# Fifth wheel rail adapter for pickup beds with a puck system

## Who needs it and why
Owners of one truck family have four factory sockets ("pucks") in the bed, but their fifth wheel hitches stand on standard base rails. They want to tow in season and clear the bed afterwards, without drilling the truck.

## It must fit
- **Pucks:** 330.2 mm apart along the truck, 567 mm across (±3 mm). Opening: 29.5 mm bore with a 39.5 x 14 mm slot along the truck. Lip 14.5 ±0.5 mm thick, with a space 45 mm across and 30 mm deep under it. Measured on one truck. The bed is level with the pucks' faces.
- **Hitch (up to 90 kg):** two rails at 558.8 mm centres, each with 44 x 14 mm slots in pairs 254, 520.7 and 736.6 mm apart. Its 1/2 in pins lie 13.5 mm below the rails' top.

## Targets
- Trailer 25,000 lb (11,340 kg), the truck's own limit; a quarter of the weight on the kingpin, with no permanent set.
- Emergency stop: half the trailer's weight also pushes forward, 330 mm above the rails. Nothing breaks or comes loose.
- Passes SAE J2638.
- Rail tops at most 100 mm above the pucks.
- No loose piece over 12 kg.
- One person fits or removes it in 15 minutes, without tools.
- Anchors cannot work loose on the road, and can be retightened by hand with the hitch in place.
- Lives in an open bed: rain, road salt, gravel.

## Business
- 2,000 kits a year.
- Works cost under US$350 a kit.
- We are a mid-sized towing equipment maker with a press shop, paint line, machining, welding and sheet metal work. Suppliers offer forgings, castings, mouldings, heat treatment, plating, springs and standard hardware.

The designer's answer:

## What the trailer does to four pucks

The trailer weighs 111.2 kN, so the kingpin carries 27.8 kN down. In an emergency stop it also pushes forward with 55.6 kN, 330 mm above the rails.

- **Each front rail seat:** 27.8/4 + 55.6 × 330/558.8/2 = 23.4 kN down, with 13.9 kN forward. Each rear seat is lifted with 9.5 kN.
- **Each post:** the push acts 417 mm above the pucks, so 55.6 × 417/330.2/2 = 35.1 kN of couple. With 6.95 kN of weight, that makes 42 kN down at the front and 28 kN up at the rear.

The anchors must therefore hold down as well as carry.

## Getting from 330 mm to 559 mm under a height limit

The rails stand 114 mm outside the pucks, front and rear. A beam along the truck on each side joins two pucks and carries a rail at each end.

| Choice | Option | At the brief's limits | Result |
|---|---|---|---|
| Rail position | On top of the beams | 23 + 63.5 + 63.5 = 150 mm high | Over 100 mm |
| | In saddles on the beams' ends | 23 + 63.5 = 87 mm | Chosen |
| Frame | One weldment | About 40 kg | Over 12 kg |
| | Two rails pinned into two supports | 10.3 kg at most | Chosen |
| Saddle floor | Bare 9.5 mm plate | Folds at 1.28 kN·m; the stop brings 1.48 | Fails |
| | Plate on two gusset toes | 340 MPa in the toes, yield 345 | Chosen |
| Release pin | Spans the beam wall to wall | 14 kN × 12.7 mm gap = 178 N·m, 890 MPa | Fails |
| | Through a sleeve round the post | Double shear, 110 MPa | Chosen |

To save cost, rails and beams share one stock tube, 63.5 mm square with a 6.35 mm wall. A 9.5 mm wall would take a rail to about 14 kg.

## An anchor that turns under the lip

Each post has a 12.7 x 38.1 mm cross pin at its foot. It drops through the 39.5 x 14 mm slot, turns 90 degrees and reaches 4.3 mm under the lip at each end. A nut then draws it up against a washer on the puck.

A forged T-head would need its own die. The washer's 26 mm bore also could not pass that head, nor the 28.6 mm thread from above. A bought grooved pin, driven in last, solves both and keeps the washer captive. The washer's key fills the puck's opening, so the washer cannot turn. Its countersink lets the post sink 3 mm for the quarter turn.

The post's upper cross hole is parallel to the lock pin. The release pin therefore enters only when the post is locked, and then stops it from turning back. A screwdriver slot in the tip shows the same direction through the beam's top hole, and the release pin's handle ends in a blade that fits it.

The beam sits directly on the nut. The 42 kN goes through the nut's faces at about 50 MPa and not through its thread. The price is that the load also grips the nut.

## Saddles that clear the hitch's own pins

The hitch pin holes start 43.25 mm above the saddle's floor, so the cheeks stop at 42.5 mm. The middle pair of pins points at the beams, whose ends are notched 21.5 mm deep above that height.

The saddle is 65 mm wide inside for a 63.5 mm rail. Its inside bend radius is 10 mm, because a much larger one would catch the rail's 9.5 mm corners and hold it off the floor. That calls for cold-forming plate.

The toes reach 21 mm below the beam and stay 2 mm above the bed. Two 5/8 in pins hold each rail end against lift and rocking. One round hole locates the rail across the truck. The obround holes take ±7.7 mm of error in the pucks' spacing.

## Making 2,000 kits

| Piece (per kit) | Material | Process | What it asks of the shape |
|---|---|---|---|
| Base rail (2) | S355 tube | Saw, mill, drill, powder coat | Slot corners at the cutter's 3.2 mm radius |
| Support beam (2) | S355 tube | Saw, mill, drill | Radius in the notch |
| Post sleeve (4) | S355 drawn tube | Part off | 1.8 mm shorter than the beam's inside |
| Saddle (4) | S355MC plate, 9.5 mm | Laser cut, two bends, drill | Holes drilled in line after bending |
| Saddle gusset (8) | S355 plate, 22.2 mm | Laser cut | One flat profile |
| Mounting post (4) | 42CrMo4 | Turn, thread, mill, cross drill, zinc flake | Thread proud of the shank |
| Post nut (4) | C45 | Forge, turn, thread, zinc | Arms at half height, where the dies part |
| Mounting washer (4) | Cast steel | Investment cast, zinc | Key drawn along the axis |
| Saddle and release pins (8 + 4) | C45 bar | Cross drill, mill the release pins' blades, bend, zinc | Clip hole far from the bend |

Bought parts are four grooved lock pins, eight No. 9 clips and four No. 3 clips. The beam, sleeves, gussets and saddles are MIG welded into one support. The release pin holes are drilled through beam and sleeve afterwards, so that welding cannot put them out of line. The support is then powder coated.

## Putting it together

**Factory:**
1. Weld in the sleeves, then the gussets, then the saddles.
2. Put the nut and washer on each post from the foot, then drive in the lock pin.

**Truck:**
1. Drop in the posts, turn them and run the nuts down lightly.
2. Lower the supports, then lay in the rails with their obround ends on the same side.
3. Fit the saddle pins, all from the front. The rear ones go in before the release pins, which would block the outboard ones.
4. Line up the posts with the release pins' blades, fit these pins, clip all twelve pins and tighten the nuts.
5. Stand the hitch in the slots and pin it.

## Where it stands against the brief

| Target | Verdict |
|---|---|
| Pucks' pattern, ±3 mm across | Met across: ±7.7 mm. Along the truck the beams' holes fix 330.2 mm with under 2 mm of play, so that spacing must be measured on more trucks before release |
| Lip 14.5 ±0.5 mm | To be tested: the release pin's play takes about ±0.7 mm after coating, which leaves only 0.2 mm for the pieces' own tolerances. Washer, nut, post and beam must be toleranced to fit within that, or the post's cross hole lengthened |
| Puck opening | To be tested on more trucks; key and lock pin both depend on it. The space under the lip is enough: the lock pin sweeps 40 of its 45 mm, and the post sinks to 23 of its 30 mm |
| Hitch interface | Met: spacing, slots and pin height as given |
| Pin weight, no permanent set | To be tested; 70 MPa in the rail at a slot, and I estimate 150 MPa locally |
| Emergency stop | To be tested; see below |
| SAE J2638 | To be tested, with fatigue |
| Rails at most 100 mm up | Met: 87 mm |
| Pieces at most 12 kg | Met: 10.3 kg, a support; the kit weighs about 46 kg |
| 15 minutes, one person | To be tested |
| No tools | To be tested: a post that has moved under the beam would need a screwdriver to line it up, so the release pin's handle ends in a 2.5 mm blade for the post's 3 mm slot, which costs a milling cut. The nuts' arms are still to be tried by hand, as below |
| Anchors cannot work loose | Missed: the release pin blocks the post, but the nut can still back off about 0.7 mm (1.2 mm on the thinnest lip), which slackens the clamp. A sprung cam on the beam must catch the nut's rim at any angle, not in steps, as one degree of turn already frees 0.006 mm, more than a hand-tight post stretches. The cam's shape and spring, a round rim for it clear of the nut's arms, and a way to lift it by hand have to be worked out. Its grip in salt and dirt is to be tested |
| Retighten by hand under the hitch | To be tested: I expect 2 to 3 N·m, for which a plain hexagon needs a 1-3/4 in open spanner. The nut's six arms reach out past the beam's sides, but only to 50 mm from the post's axis, as the gussets' heels start at 57 mm. At any angle, one stands out at least 11 mm on each side. 3 N·m takes 3/0.050 = 60 N at an arm's tip and 3/0.041 = 73 N halfway along the part outside the beam, to be tried by hand under a 90 kg hitch. The nut is a forging, which costs more than hexagon bar |
| Rain, salt, gravel | To be tested; tubes drain, and every piece is coated or plated |
| US$350 | Not costed; one stock tube, bent plate, bar parts and the bought lock pin serve it, but the forged nut and the release pin's blade add to it, and so will the nut's catch and the lock pin's flats |

The emergency stop leaves little margin. The toes under the saddle's floor reach 340 MPa, and I expect small local yielding there, at the notch's root and at the lower post hole. How far it spreads, and what the toes' welds carry, I still have to work out before release. A hitch in the inner slot pair bends the rail most, to an estimated 320 MPa. The round lock pin may also dent the puck's lip by a tenth or two of a millimetre, which slackens the clamp until the nut is tightened again. As nothing may come loose, the pin needs flats that spread the 28 kN over the lip; their width is not worked out yet.

Two smaller trade-offs remain. Nothing stops the post at 90 degrees, so the user must line it up. The saddle pins' handles are about 6 mm too long to hang straight down over the bed, so they lean on it.

I have not yet drawn the nut's catch or the lock pin's flats into the model that follows. I will not release the kit without them.

design.py (build123d, millimetres) builds the pieces and their assembly, and ends with product, the parts list, where each made piece names the folder of its shop programs. Its other words: bodies: what moves as one, the first standing still; joins: how the copies of a body hold; joints: a tree, each at 0 in the pose drawn; flexible: thin and springy; stops: copies that meet at the end of a range; order: each copy with the way it comes from, and how far; show: about six seconds of the product at work; stands: false if it is held, hung or bolted down; mounted: what a wall, door or bench holds; bends: pressed aside as the other moves; part_of: the larger machine; carries: the load of its use; yearly: how many are made in a year; spec: the ratings, loads, sizes and flows of such a product.

FILE: design.py
"""Fifth wheel rail adapter for a truck bed's puck system: x along the truck, y across it."""
import math

from build123d import *

INCH = 25.4

# Industry standard rail spacing and slot spans, for hitch tabs and 1/2 in hitch pins
RAIL_PITCH = 22 * INCH
SLOT_SPANS = (10 * INCH, 20.5 * INCH, 29 * INCH)
SLOT_L, SLOT_W = 44, 14
SLOT_R = 3.2  # the cutter's corners
HITCH_HOLE_Z = 50
HALF_INCH_HOLE = 13.5

# The truck's pucks: their pattern, and their opening, a bore with a slot along the truck
PUCK_X, PUCK_Y = 13 * INCH, 567
PUCK_BORE, PUCK_SLOT_L, PUCK_SLOT_W, PUCK_LIP = 29.5, 39.5, 14, 14.5

# Square tube 2.5 x 2.5 x 1/4 in, for rails and beams
TUBE, WALL, TUBE_R = 2.5 * INCH, 0.25 * INCH, 9.5
RAIL_L = 37 * INCH
END_HOLE_X = 438
SHORT_OBROUND = 32
LONG_OBROUND, LONG_OBROUND_X = 46, 337.5

# Saddle; heights count from its floor
PLATE, BEND_R = 3 / 8 * INCH, 10
SADDLE_L, CHEEK_H, CHEEK_R = 6.25 * INCH, 42.5, 9.5
SADDLE_IN = TUBE + 1.5  # room for the tube's tolerance, the bends and two coats
SADDLE_W = SADDLE_IN + 2 * PLATE
PIN_PITCH, PIN_Z, PIN_HOLE = 4.5 * INCH, 27, 21 / 32 * INCH
JIG_HOLE, JIG_HOLE_Z = 8, 17.5

# Support beam
BEAM_L = RAIL_PITCH - SADDLE_W
NOTCH_L, NOTCH_R = 21.5, 5
TIP_HOLE, RELEASE_Z = 23, 29
POST_HOLE, DRAIN = 26.2, 8  # in the underside
CUTOUT_L, CUTOUT_W, CUTOUT_H, CUTOUT_RELIEF = 15, 51, 10, 8  # the gussets pass through the underside

# Saddle gusset: a pair is welded inside each beam end, and their toes carry the saddle's floor
GUSSET_T, GUSSET_TAIL, GUSSET_TOP = 0.875 * INCH, 40, CHEEK_H - 5
TOE_X, TOE_DEPTH, TOE_TIP, TOE_TAPER = 20, 21, 6, 10
HEEL_R, ANKLE_R = 10, 3  # the heel stands out a little under the beam

# Post sleeve: drawn tube that stands inside the beam, clear of its top wall, and puts the release pin in shear
SLEEVE_D, SLEEVE_BORE, SLEEVE_L = 1.5 * INCH, 27, 49

# The beam sits on the nut and the nut on the washer; heights count from the post's foot
SEAT_Z = 2.25 * INCH
# The nut is hand tight. The trailer's weight pinches it, and the release pin stops it within 0.6 of a turn of backing off
NUT_AF, NUT_H, NUT_FACE_D, NUT_CHAMFER = 1.75 * INCH, 0.75 * INCH, 43.5, 30
ARM_R, ARM_W, ARM_H = 50, 10, 10  # six arms reach past the beam's sides for the hand, and turn clear of the gussets' heels
NUT_Z = SEAT_Z - NUT_H
WASHER_D, WASHER_T = 44, 4
WASHER_BORE, WASHER_SINK = 26, 30  # it guides the plain foot, and lets the post sink 3 for its quarter turn
PUCK_Z = NUT_Z - WASHER_T
KEY_PLAY, KEY_R, KEY_ROOT_R, KEY_H = 0.5, 1.5, 0.5, 10  # the washer's spigot and two lugs fill the puck's opening

# Mounting post
POST_D, POST_L, POST_CHAMFER = INCH, SEAT_Z + TUBE, 2  # the shank is as thick as the foot
TIP_D, TIP_L, TIP_CONE = 0.875 * INCH, 8.5, 4.5
DRIVER_SLOT = 3  # wide and deep; the release pin's blade turns the post by it, even under the beam
THREAD_D, THREAD_PITCH = 1.125 * INCH, INCH / 12  # 1-1/8-12 UNF; it only clamps the puck's lip
THREAD_FROM, THREAD_TO, THREAD_LEAD = NUT_Z + 1, SEAT_Z - 1, (THREAD_D - POST_D) / 2

# Lock pin, ASME B18.8.2 type E, driven into a drilled hole of its own diameter; it passes the puck's slot and turns under the lip
LOCK_D, LOCK_L, LOCK_CHAMFER = 0.5 * INCH, 1.5 * INCH, 0.5
LOCK_Z = PUCK_Z - PUCK_LIP - LOCK_D / 2
LOCK_GRIP_D = LOCK_D + 0.08  # three ridges on its middle half, drawn as a band of their mean height

# Bent pins: diameter, straight shank, bend radius and angle, handle; the clip's hole, how far it is from the tip
# and how far it is turned out of the plane of the bend
SADDLE_PIN = dict(d=0.625 * INCH, shank=126, radius=25, angle=60, handle=46, hole=4.3, hole_at=12, hole_turn=90)
RELEASE_PIN = dict(d=0.5 * INCH, shank=84, radius=25, angle=45, handle=39, hole=2.9, hole_at=8, hole_turn=0)
PIN_CHAMFER = 1.5
RELEASE_PIN_GAP = 5  # from the beam to the start of the bend
BLADE_T, BLADE_L = 2.5, 5  # the release pin's handle ends in a blade for the post's slot

# Hairpin clips No. 9 and No. 3: wire, length, radii of the loop and of the bends beside the pin
LARGE_CLIP = dict(wire=3.8, length=74.6, loop=11, bend=12.5)
SMALL_CLIP = dict(wire=2.4, length=41.3, loop=6, bend=5)
CLIP_PRELOAD = 0.4  # the waved leg is sprung open by its pin

STANDING, ON_FLOOR = (Align.CENTER, Align.MIN), (Align.CENTER, Align.CENTER, Align.MIN)
SLOT_XS = sorted(side * span / 2 for span in SLOT_SPANS for side in (-1, 1))
INNER_PIN_X = (PUCK_Y - PIN_PITCH) / 2
RAIL_HOLES = (-END_HOLE_X, -INNER_PIN_X)
RAIL_OBROUNDS = ((-LONG_OBROUND_X, LONG_OBROUND), (INNER_PIN_X, SHORT_OBROUND),
                 (LONG_OBROUND_X, LONG_OBROUND), (END_HOLE_X, SHORT_OBROUND))


def square_tube(length):
    """Stock tube along x, lying on z = 0."""
    with BuildPart() as tube:
        with BuildSketch(Plane.YZ), Locations((0, TUBE / 2)):
            RectangleRounded(TUBE, TUBE, TUBE_R)
            RectangleRounded(TUBE - 2 * WALL, TUBE - 2 * WALL, TUBE_R - WALL, mode=Mode.SUBTRACT)
        extrude(amount=length / 2, both=True)
    return tube.part


def make_base_rail():
    with BuildPart() as rail:
        add(square_tube(RAIL_L))
        with BuildSketch(Plane.XY.offset(TUBE)), Locations([(x, 0) for x in SLOT_XS]):
            RectangleRounded(SLOT_L, SLOT_W, SLOT_R)
        extrude(amount=-WALL, mode=Mode.SUBTRACT)
        with BuildSketch(Plane.XZ):
            with Locations([(x, HITCH_HOLE_Z) for x in SLOT_XS]):
                Circle(HALF_INCH_HOLE / 2)
            with Locations([(x, PIN_Z) for x in RAIL_HOLES]):
                Circle(PIN_HOLE / 2)
            for x, length in RAIL_OBROUNDS:  # they take up the error in the pucks' spacing
                with Locations((x, PIN_Z)):
                    SlotOverall(length, PIN_HOLE)
        extrude(amount=TUBE, both=True, mode=Mode.SUBTRACT)
    return rail.part


def make_support_beam():
    with BuildPart() as beam:
        add(square_tube(BEAM_L))
        with BuildSketch(Plane.XZ), Locations((0, CHEEK_H)), GridLocations(BEAM_L, 0, 2, 1):  # room for the hitch pins
            RectangleRounded(2 * NOTCH_L, TUBE, NOTCH_R, align=STANDING)
        extrude(amount=TUBE, both=True, mode=Mode.SUBTRACT)
        with Locations((0, 0, TUBE)), GridLocations(PUCK_X, 0, 2, 1):
            Hole(TIP_HOLE / 2)
        with BuildSketch():
            Circle(DRAIN / 2)
            with GridLocations(PUCK_X, 0, 2, 1):
                Circle(POST_HOLE / 2)
            with GridLocations(BEAM_L, 0, 2, 1):
                Rectangle(2 * CUTOUT_L, CUTOUT_W)
            with GridLocations(BEAM_L - 2 * CUTOUT_L, CUTOUT_W - CUTOUT_RELIEF, 2, 2):
                Circle(CUTOUT_RELIEF / 2)
        extrude(amount=CUTOUT_H, mode=Mode.SUBTRACT)
        with BuildSketch(Plane.XZ), Locations((0, RELEASE_Z)), GridLocations(PUCK_X, 0, 2, 1):
            Circle(HALF_INCH_HOLE / 2)
        extrude(amount=TUBE, both=True, mode=Mode.SUBTRACT)
    return beam.part


def make_post_sleeve():
    with BuildPart() as sleeve:
        Cylinder(SLEEVE_D / 2, SLEEVE_L, align=ON_FLOOR)
        Hole(SLEEVE_BORE / 2)
        with Locations((0, 0, RELEASE_Z - WALL)):
            Cylinder(HALF_INCH_HOLE / 2, SLEEVE_D, rotation=(90, 0, 0), mode=Mode.SUBTRACT)
    return sleeve.part


def make_saddle():
    with BuildPart() as saddle:
        with BuildSketch(Plane.YZ):
            with Locations((0, -PLATE)):
                outside = Rectangle(SADDLE_W, CHEEK_H + PLATE, align=STANDING)
            fillet(outside.vertices().group_by(Axis.Y)[0], BEND_R + PLATE)
            RectangleRounded(SADDLE_IN, 2 * CHEEK_H, BEND_R, align=STANDING, mode=Mode.SUBTRACT)
        extrude(amount=SADDLE_L / 2, both=True)
        fillet(saddle.edges().filter_by(Axis.Y).group_by(Axis.Z)[-1], CHEEK_R)
        with BuildSketch(Plane.XZ):
            with Locations((0, PIN_Z)), GridLocations(PIN_PITCH, 0, 2, 1):
                Circle(PIN_HOLE / 2)
            with Locations((0, JIG_HOLE_Z)):
                Circle(JIG_HOLE / 2)
        extrude(amount=SADDLE_W, both=True, mode=Mode.SUBTRACT)
    return saddle.part


def make_saddle_gusset():
    """Lying flat: the origin is the middle of the saddle's floor, and the beam lies toward -x."""
    cheek = -SADDLE_W / 2
    ankle, tail = cheek - CUTOUT_L, cheek - GUSSET_TAIL
    with BuildPart() as gusset:
        with BuildSketch() as outline:
            Polygon((TOE_X, GUSSET_TOP), (tail, GUSSET_TOP), (tail, TUBE_R), (ankle, TUBE_R), (ankle, 0), (cheek, -TOE_DEPTH),
                    (TOE_X - TOE_TAPER, -TOE_DEPTH), (TOE_X, -PLATE - TOE_TIP), align=None)
            fillet(outline.vertices().sort_by_distance((cheek, -TOE_DEPTH))[0], HEEL_R)
            fillet(outline.vertices().sort_by_distance((ankle, TUBE_R))[0], ANKLE_R)
            with Locations((0, -PLATE)):  # the saddle's cradle
                RectangleRounded(SADDLE_W, 2 * CHEEK_H, BEND_R + PLATE, align=STANDING, mode=Mode.SUBTRACT)
        extrude(amount=GUSSET_T / 2, both=True)
    return gusset.part


def make_mounting_post():
    with BuildPart() as post:
        with BuildSketch(Plane.XZ):
            Polygon((0, 0), (POST_D / 2, 0), (POST_D / 2, THREAD_FROM), (THREAD_D / 2, THREAD_FROM + THREAD_LEAD),
                    (THREAD_D / 2, THREAD_TO - THREAD_LEAD), (POST_D / 2, THREAD_TO), (POST_D / 2, POST_L - TIP_L - TIP_CONE),
                    (TIP_D / 2, POST_L - TIP_L), (TIP_D / 2, POST_L), (0, POST_L), align=None)
        revolve(axis=Axis.Z)
        ends = post.edges().filter_by(GeomType.CIRCLE).sort_by(Axis.Z)
        chamfer([ends[0], ends[-1]], POST_CHAMFER)
        with BuildSketch(Plane.XZ):  # all parallel: the slot shows how the post stands, and the release pin only enters a locked one
            with Locations((0, LOCK_Z)):
                Circle(LOCK_D / 2)
            with Locations((0, SEAT_Z + RELEASE_Z)):
                Circle(HALF_INCH_HOLE / 2)
            with Locations((0, POST_L)):
                Rectangle(DRIVER_SLOT, 2 * DRIVER_SLOT)
        extrude(amount=POST_D, both=True, mode=Mode.SUBTRACT)
    return post.part


def make_lock_pin():
    with BuildPart() as pin:
        Cylinder(LOCK_D / 2, LOCK_L)
        chamfer(pin.edges().filter_by(GeomType.CIRCLE), LOCK_CHAMFER)
        Cylinder(LOCK_GRIP_D / 2, LOCK_L / 2)
    return pin.part


def make_post_nut():
    with BuildPart() as nut:
        with BuildSketch():
            RegularPolygon(NUT_AF / 2, 6, major_radius=False)
        extrude(amount=NUT_H)
        with BuildSketch(Plane.XZ):  # chamfers on the corners
            r, reach = NUT_FACE_D / 2, 5
            drop = reach * math.tan(math.radians(NUT_CHAMFER))
            Polygon((0, 0), (r, 0), (r + reach, drop), (r + reach, NUT_H - drop), (r, NUT_H), (0, NUT_H), align=None)
        revolve(axis=Axis.Z, mode=Mode.INTERSECT)
        with BuildSketch(Plane.XY.offset((NUT_H - ARM_H) / 2)):
            for turn in (0, 60, 120):  # each slot makes two opposite arms
                SlotOverall(2 * ARM_R, ARM_W, rotation=turn)
        extrude(amount=ARM_H)
        Hole(THREAD_D / 2)
    return nut.part


def make_mounting_washer():
    with BuildPart() as washer:
        with BuildSketch() as key:
            Circle((PUCK_BORE - KEY_PLAY) / 2)
            Rectangle(PUCK_SLOT_L - KEY_PLAY, PUCK_SLOT_W - KEY_PLAY)
            fillet(key.vertices(), KEY_R)
        extrude(amount=-KEY_H)
        Cylinder(WASHER_D / 2, WASHER_T, align=ON_FLOOR)
        underside = washer.faces().filter_by(Plane.XY).sort_by(Axis.Z)[1]
        fillet(underside.inner_wires()[0].edges(), KEY_ROOT_R)
        with Locations((0, 0, WASHER_T)):
            CounterSinkHole(WASHER_BORE / 2, WASHER_SINK / 2, counter_sink_angle=90)
    return washer.part


def bent_pin(d, shank, radius, angle, handle, hole, hole_at, hole_turn):
    """The shank lies along -x from the origin, where the handle starts to bend down."""
    with BuildPart() as pin:
        with BuildLine(Plane.XZ) as path:
            Line((-shank, 0), (0, 0))
            bend = CenterArc((0, -radius), radius, 90, -angle)
            Line(bend @ 1, bend @ 1 + (bend % 1) * handle)
        with BuildSketch(Plane.YZ.offset(-shank)):
            Circle(d / 2)
        sweep(path=path.line)
        chamfer(pin.faces().filter_by(GeomType.PLANE).edges(), PIN_CHAMFER)
        with Locations((hole_at - shank, 0, 0)):
            Cylinder(hole / 2, d, rotation=(hole_turn, 0, 0), mode=Mode.SUBTRACT)
    return pin.part


def make_saddle_pin():
    return bent_pin(**SADDLE_PIN)


def make_release_pin():
    d, radius = RELEASE_PIN["d"], RELEASE_PIN["radius"]
    handle_end = Pos(0, 0, -radius) * Rot(0, RELEASE_PIN["angle"], 0) * Pos(RELEASE_PIN["handle"], 0, radius)
    with BuildPart() as pin:
        add(bent_pin(**RELEASE_PIN))
        with Locations([handle_end * Pos(0, side * (BLADE_T + d) / 2, 0) for side in (-1, 1)]):  # the blade's two flats
            Box(2 * BLADE_L, d, 2 * d, mode=Mode.SUBTRACT)
    return pin.part


def hairpin_clip(pin_d, wire, length, loop, bend):
    """Fitted on a pin along z: the straight leg lies on the x axis, the loop toward -x."""
    grip = (pin_d + wire) / 2 - CLIP_PRELOAD
    y = bend + 1.2 * wire  # the bends before and behind the pin have their centres at (-x, y) and (x, y)
    x = math.sqrt((grip + bend) ** 2 - y ** 2)
    back = -x - math.sqrt((bend + loop) ** 2 - (y - loop) ** 2)
    f, g = loop / (loop + bend), grip / (grip + bend)
    tip = length + back - loop - wire / 2
    with BuildPart() as clip:
        with BuildLine() as path:
            Line((tip, 0), (back, 0))
            a = TangentArc((back, 0), (back + f * (-x - back), loop + f * (y - loop)), tangent=(-1, 0))
            b = TangentArc(a @ 1, (-g * x, g * y), tangent=a % 1)
            c = TangentArc(b @ 1, (g * x, g * y), tangent=b % 1)
            TangentArc(c @ 1, (x + 0.77 * bend, y - 0.64 * bend), tangent=c % 1)  # the lead-in
        with BuildSketch(Plane.YZ.offset(tip)):
            Circle(wire / 2)
        sweep(path=path.line)
    return clip.part


def make_large_clip():
    return hairpin_clip(SADDLE_PIN["d"], **LARGE_CLIP)


def make_small_clip():
    return hairpin_clip(RELEASE_PIN["d"], **SMALL_CLIP)


def clip_on(place, pin, loop_side, wave_side):
    """A clip's place on a pin; the two signs say where its loop and its waved leg lie."""
    in_hole = Plane(origin=(0, 0, 0), x_dir=(0, 0, loop_side), z_dir=(loop_side * wave_side, 0, 0))
    return place * Pos(pin["hole_at"] - pin["shank"], 0, 0) * Rot(pin["hole_turn"], 0, 0) * in_hole.location


# Places. The corners run near left, near right, far left, far right.
CORNERS = [(sx, sy) for sy in (-1, 1) for sx in (-1, 1)]
POSTS = [Pos(sx * PUCK_X / 2, sy * PUCK_Y / 2, 0) for sx, sy in CORNERS]
BEAMS = [Pos(0, sy * PUCK_Y / 2, SEAT_Z) for sy in (-1, 1)]
SADDLES = [Pos(sx * RAIL_PITCH / 2, sy * PUCK_Y / 2, SEAT_Z) * Rot(0, 0, 90) for sx, sy in CORNERS]
GUSSETS = [Pos(place.position) * Rot(0, 0, 90 - 90 * sx) * Pos(0, side * (TUBE / 2 - WALL - GUSSET_T / 2), 0) * Rot(90, 0, 0)
           for place, (sx, _) in zip(SADDLES, CORNERS) for side in (-1, 1)]
RAILS = [Pos(sx * RAIL_PITCH / 2, 0, SEAT_Z) * Rot(0, 0, 90) for sx in (-1, 1)]

# Saddle pins, two at each corner, all enter from +x: swing of the handle, gap from cheek to bend.
# All handles are swung far enough to stay above the truck's bed
SADDLE_PIN_POSES = ((-38, 3), (30, 2), (-61, 10), (36, 12), (-38, 1), (30, 2), (-39, 1), (30, 11))
SADDLE_PINS, LARGE_CLIPS = [], []
for k, (swing, gap) in enumerate(SADDLE_PIN_POSES):
    side = (-1, 1)[k % 2]
    SADDLE_PINS.append(Pos(SADDLES[k // 2].position) * Pos(SADDLE_W / 2 + gap, side * PIN_PITCH / 2, PIN_Z) * Rot(swing, 0, 0))
    LARGE_CLIPS.append(clip_on(SADDLE_PINS[k], SADDLE_PIN, side, 1))

# Release pins enter from outboard: swing of the handle, side of the clip's loop and of its wave.
# The two near handles stand 6 degrees off level, so that their clips draw off clear of each other
RELEASE_PIN_POSES = ((96, 1, -1), (84, -1, -1), (-120, 1, 1), (65, -1, -1))
RELEASE_PINS, SMALL_CLIPS = [], []
for k, (swing, loop_side, wave_side) in enumerate(RELEASE_PIN_POSES):
    RELEASE_PINS.append(POSTS[k] * Rot(0, 0, 90 * CORNERS[k][1])
                        * Pos(TUBE / 2 + RELEASE_PIN_GAP, 0, SEAT_Z + RELEASE_Z) * Rot(swing, 0, 0))
    SMALL_CLIPS.append(clip_on(RELEASE_PINS[k], RELEASE_PIN, loop_side, wave_side))

if __name__ == "__main__":
    rail, beam, sleeve = make_base_rail(), make_support_beam(), make_post_sleeve()
    saddle, gusset = make_saddle(), make_saddle_gusset()
    post, lock_pin, nut, washer = make_mounting_post(), make_lock_pin(), make_post_nut(), make_mounting_washer()
    saddle_pin, release_pin = make_saddle_pin(), make_release_pin()
    large_clip, small_clip = make_large_clip(), make_small_clip()
    assembly = Compound(children=[
        *[place * rail for place in RAILS],  # Base rail
        *[place * beam for place in BEAMS],  # Support beam
        *[place * Pos(0, 0, SEAT_Z + WALL) * sleeve for place in POSTS],  # Post sleeve
        *[place * saddle for place in SADDLES],  # Saddle
        *[place * gusset for place in GUSSETS],  # Saddle gusset
        *[place * post for place in POSTS],  # Mounting post
        *[place * Pos(0, 0, LOCK_Z) * Rot(90, 0, 0) * lock_pin for place in POSTS],  # Lock pin
        *[place * Pos(0, 0, NUT_Z) * nut for place in POSTS],  # Post nut
        *[place * Pos(0, 0, PUCK_Z) * washer for place in POSTS],  # Mounting washer
        *[place * saddle_pin for place in SADDLE_PINS],  # Saddle pin
        *[place * release_pin for place in RELEASE_PINS],  # Release pin
        *[place * large_clip for place in LARGE_CLIPS],  # Large clip
        *[place * small_clip for place in SMALL_CLIPS],  # Small clip
    ])


def names(stem, count):
    return [f"{stem}-{n}" for n in range(1, count + 1)]


def x_of(place, sign=1):
    """The way that a placed piece's x axis points."""
    return list(place.x_axis.direction * sign)


def slide(name, on, place, axis, after=None, **words):
    """A piece that is drawn right out, once the joints in `after` are; a pin also turns in its holes"""
    return {"name": name, "type": "slide", "on": on, "moves": name, "at": list(place.position), "axis": axis,
            "range": [0, PULL[name.rstrip("1234 ")]], "comes_out": True, "after": after or {}, **words}


def drawn(numbers, *stems):
    """The joints of these names and numbers, fully drawn out."""
    return {f"{stem} {n}": PULL[stem] for stem in stems for n in numbers}


def each(stem, value):
    """The same value for the joint of this name at all four posts."""
    return {f"{stem} {n}": value for n in FOUR}


UP, DOWN = [0, 0, 1], [0, 0, -1]
FOUR, EIGHT = range(1, 5), range(1, 9)
PULL = {"small clip": 25, "release pin": 90, "large clip": 36, "saddle pin": 130, "rail": 60, "frame": 90}
NUT_TRAVEL = 360 * (THREAD_TO - NUT_Z) / THREAD_PITCH  # degrees, until it leaves the thread

bodies = {"pucks": names("Mounting washer", 4),
          # Each rail also lifts 60 out of its saddles once its four pins are drawn, as in the order below
          "frame": [*names("Support beam", 2), *names("Post sleeve", 4), *names("Saddle", 4), *names("Saddle gusset", 8),
                    *names("Base rail", 2)]}
joints = [slide("frame", "pucks", Pos(0, 0, SEAT_Z), UP, drawn(FOUR, "small clip", "release pin"), holds_by="hand")]

for n, post_at, pin_at, clip_at in zip(FOUR, POSTS, RELEASE_PINS, SMALL_CLIPS):
    bodies |= {f"post {n}": [f"Mounting post-{n}", f"Lock pin-{n}"], f"nut {n}": [f"Post nut-{n}"],
               f"release pin {n}": [f"Release pin-{n}"], f"small clip {n}": [f"Small clip-{n}"]}
    joints += [
        slide(f"small clip {n}", "frame", clip_at, x_of(clip_at, -1)),
        slide(f"release pin {n}", "frame", pin_at, x_of(pin_at), drawn([n], "small clip")),
        {"name": f"post {n}", "type": "hinge", "on": "pucks", "moves": f"post {n}", "at": list(post_at.position),
         "axis": UP, "after": drawn([n], "small clip", "release pin")},
        {"name": f"nut {n}", "type": "screw", "on": f"post {n}", "moves": f"nut {n}", "at": list(post_at.position),
         "axis": UP, "pitch": THREAD_PITCH, "range": [0, NUT_TRAVEL], "comes_out": True,
         "after": drawn(FOUR, "small clip", "release pin") | {"frame": PULL["frame"]}}]
# A saddle pin is captive between its bend and its clip, and swings until its handle leans on the truck's bed.
# It also has end float and draws right out once its clip is off (on the left rail, the release pins too)
for n, pin_at in zip(EIGHT, SADDLE_PINS):
    bodies[f"saddle pin {n}"] = [f"Saddle pin-{n}", f"Large clip-{n}"]
    joints.append({"name": f"saddle pin {n}", "type": "hinge", "on": "frame", "moves": f"saddle pin {n}",
                   "at": list(pin_at.position), "axis": x_of(pin_at), "slack": True})

# A 25,000 lb trailer: a quarter of its weight on the kingpin, and half of it pushing there in a panic stop
TRAILER, KINGPIN_H = 111200, 330
TAB_WEIGHT, TAB_PUSH = TRAILER / 16, TRAILER / 8
TAB_COUPLE = 2 * TAB_PUSH * KINGPIN_H / RAIL_PITCH

THREAD = {"d": THREAD_D, "pitch": THREAD_PITCH}
product = {
    "name": "Fifth wheel rail adapter for a truck bed puck system",
    "yearly": 2000,

    "pieces": {
        "Base rail": {"folder": "base_rail", "material": "structural steel S355", "finish": "#c3c7dc paint"},
        "Support beam": {"folder": "support_beam", "material": "structural steel S355", "finish": "#262626 paint"},
        "Post sleeve": {"folder": "post_sleeve", "material": "structural steel S355", "finish": "#262626 paint"},
        # The saddle's plate is S355MC, the cold-forming grade, which bends at a radius of one thickness
        "Saddle": {"folder": "saddle", "material": "structural steel S355", "finish": "#262626 paint"},
        "Saddle gusset": {"folder": "saddle_gusset", "material": "structural steel S355", "finish": "#262626 paint"},
        "Mounting post": {"folder": "mounting_post", "material": "alloy steel 42CrMo4", "finish": "#5e5f62 zinc flake",
                          "threads": [{**THREAD, "male": True, "from": [0, 0, THREAD_FROM], "to": [0, 0, THREAD_TO]}]},
        "Post nut": {"folder": "post_nut", "material": "steel C45", "finish": "zinc steel",
                     "threads": [{**THREAD, "male": False, "from": [0, 0, 0], "to": [0, 0, NUT_H]}]},
        "Mounting washer": {"folder": "mounting_washer", "material": "cast steel", "finish": "#7d5a1e zinc"},
        "Saddle pin": {"folder": "saddle_pin", "material": "steel C45", "finish": "zinc steel"},
        "Release pin": {"folder": "release_pin", "material": "steel C45", "finish": "zinc steel"},
        "Lock pin": {"bought": "grooved pin 1/2 x 1-1/2 in, type E, ASME B18.8.2, alloy steel, zinc flake",
                     "material": "hardened alloy steel, 45 HRC", "finish": "#5e5f62 zinc flake", "grams": 38},
        "Large clip": {"bought": "R-clip No. 9, 3.8 mm wire, for 5/8 in pin, zinc-plated", "material": "spring steel",
                       "finish": "zinc steel", "grams": 16, "flexible": True},
        "Small clip": {"bought": "R-clip No. 3, 2.4 mm wire, for 1/2 in pin, zinc-plated", "material": "spring steel",
                       "finish": "zinc steel", "grams": 4, "flexible": True},
    },
    "bodies": bodies,
    "joins": [*[[f"Saddle-{n}", f"Support beam-{(n + 1) // 2}", "weld"] for n in FOUR],  # MIG, 6 mm fillets up both sides
              # MIG, 5 mm fillets to the side wall, and across the heel
              *[[f"Saddle gusset-{n}", f"Support beam-{(n + 3) // 4}", "weld"] for n in EIGHT],
              # MIG, 8 mm fillets along the toe and round its tip, 5 mm on top
              *[[f"Saddle gusset-{n}", f"Saddle-{(n + 1) // 2}", "weld"] for n in EIGHT],
              *[[f"Post sleeve-{n}", f"Support beam-{(n + 1) // 2}", "weld"] for n in FOUR],  # MIG, through the beam's open end
              *[[f"Lock pin-{n}", f"Mounting post-{n}", "press"] for n in FOUR],
              *[[f"Large clip-{n}", f"Saddle pin-{n}", "clamp"] for n in EIGHT]],  # sprung on, and pulled off by hand
    "joints": joints,
    "stops": [{"joint": "frame", "at": 0, "between": ["Support beam-1", "Post nut-1"]},
              *[{"joint": f"nut {n}", "at": 0, "between": [f"Post nut-{n}", f"Mounting washer-{n}"]} for n in FOUR]],
    "bends": [[f"Small clip-{n}", f"Release pin-{n}"] for n in FOUR],
    "order": [
        *[{"group": f"anchor {n}", "steps": [
            {"put": [f"Mounting post-{n}"]},
            {"put": [f"Post nut-{n}"], "from": DOWN, "travel": 60},
            {"put": [f"Mounting washer-{n}"], "from": DOWN, "travel": 50},
            {"put": [f"Lock pin-{n}"], "from": [0, -1, 0], "travel": 40}]} for n in FOUR],
        *[{"group": f"support {n}", "steps": [
            {"put": [f"Support beam-{n}"]},
            *[{"put": copies, "from": [way, 0, 0], "travel": 100} for k, way in ((2 * n - 1, -1), (2 * n, 1))
              for copies in ([f"Post sleeve-{k}"], [f"Saddle gusset-{2 * k - 1}", f"Saddle gusset-{2 * k}"], [f"Saddle-{k}"])]]}
          for n in (1, 2)],
        *[{"put": [f"@anchor {n}"], "from": UP, "travel": 60} for n in FOUR],  # and a quarter turn in its puck
        *[{"put": [f"@support {n}"], "from": UP, "travel": PULL["frame"]} for n in (1, 2)],
        {"put": names("Base rail", 2), "from": UP, "travel": PULL["rail"]},
        # The saddle pins go in first, as the release pins would stand in the way of the left ones
        {"put": names("Saddle pin", 8), "from": [1, 0, 0], "travel": PULL["saddle pin"]},
        *[{"put": [f"Release pin-{n}"], "from": x_of(RELEASE_PINS[n - 1]), "travel": PULL["release pin"]} for n in FOUR],
        *[{"put": [f"Small clip-{n}"], "from": x_of(SMALL_CLIPS[n - 1], -1), "travel": PULL["small clip"]} for n in FOUR],
        *[{"put": [f"Large clip-{n}"], "from": x_of(LARGE_CLIPS[n - 1], -1), "travel": PULL["large clip"]} for n in EIGHT],
    ],
    "show": [{"move": drawn(FOUR, "small clip"), "seconds": 0.4},
             {"move": drawn(FOUR, "release pin"), "seconds": 0.6},
             {"move": {"frame": PULL["frame"]}, "seconds": 0.8},
             {"move": each("nut", 450) | each("post", 90), "seconds": 1.2},
             {"move": each("nut", 0) | each("post", 0), "seconds": 1.2},
             {"move": {"frame": 0}, "seconds": 0.8},
             {"move": each("release pin", 0), "seconds": 0.6},
             {"move": each("small clip", 0), "seconds": 0.4}],
    "carries": [{"on": names("Base rail", 2), "newtons": TRAILER / 4}],
    "stands": False,
    "mounted": names("Mounting washer", 4),
    "part_of": "pickup truck's bed with a puck system",
    "spec": {"size": [None, RAIL_L, None], "grams": 46000,
             # At the hitch's four tabs: braking presses the front rail down and lifts the rear one
             "loads": [{"on": f"Base rail-{n}", "newtons": force.length, "way": list(force.normalized()),
                        "at": [sx * RAIL_PITCH / 2, sy * SLOT_SPANS[1] / 2, SEAT_Z + TUBE]}
                       for n, sx in ((1, -1), (2, 1)) for sy in (-1, 1)
                       for force in [Vector(TAB_PUSH, 0, -TAB_WEIGHT - sx * TAB_COUPLE)]]},
}
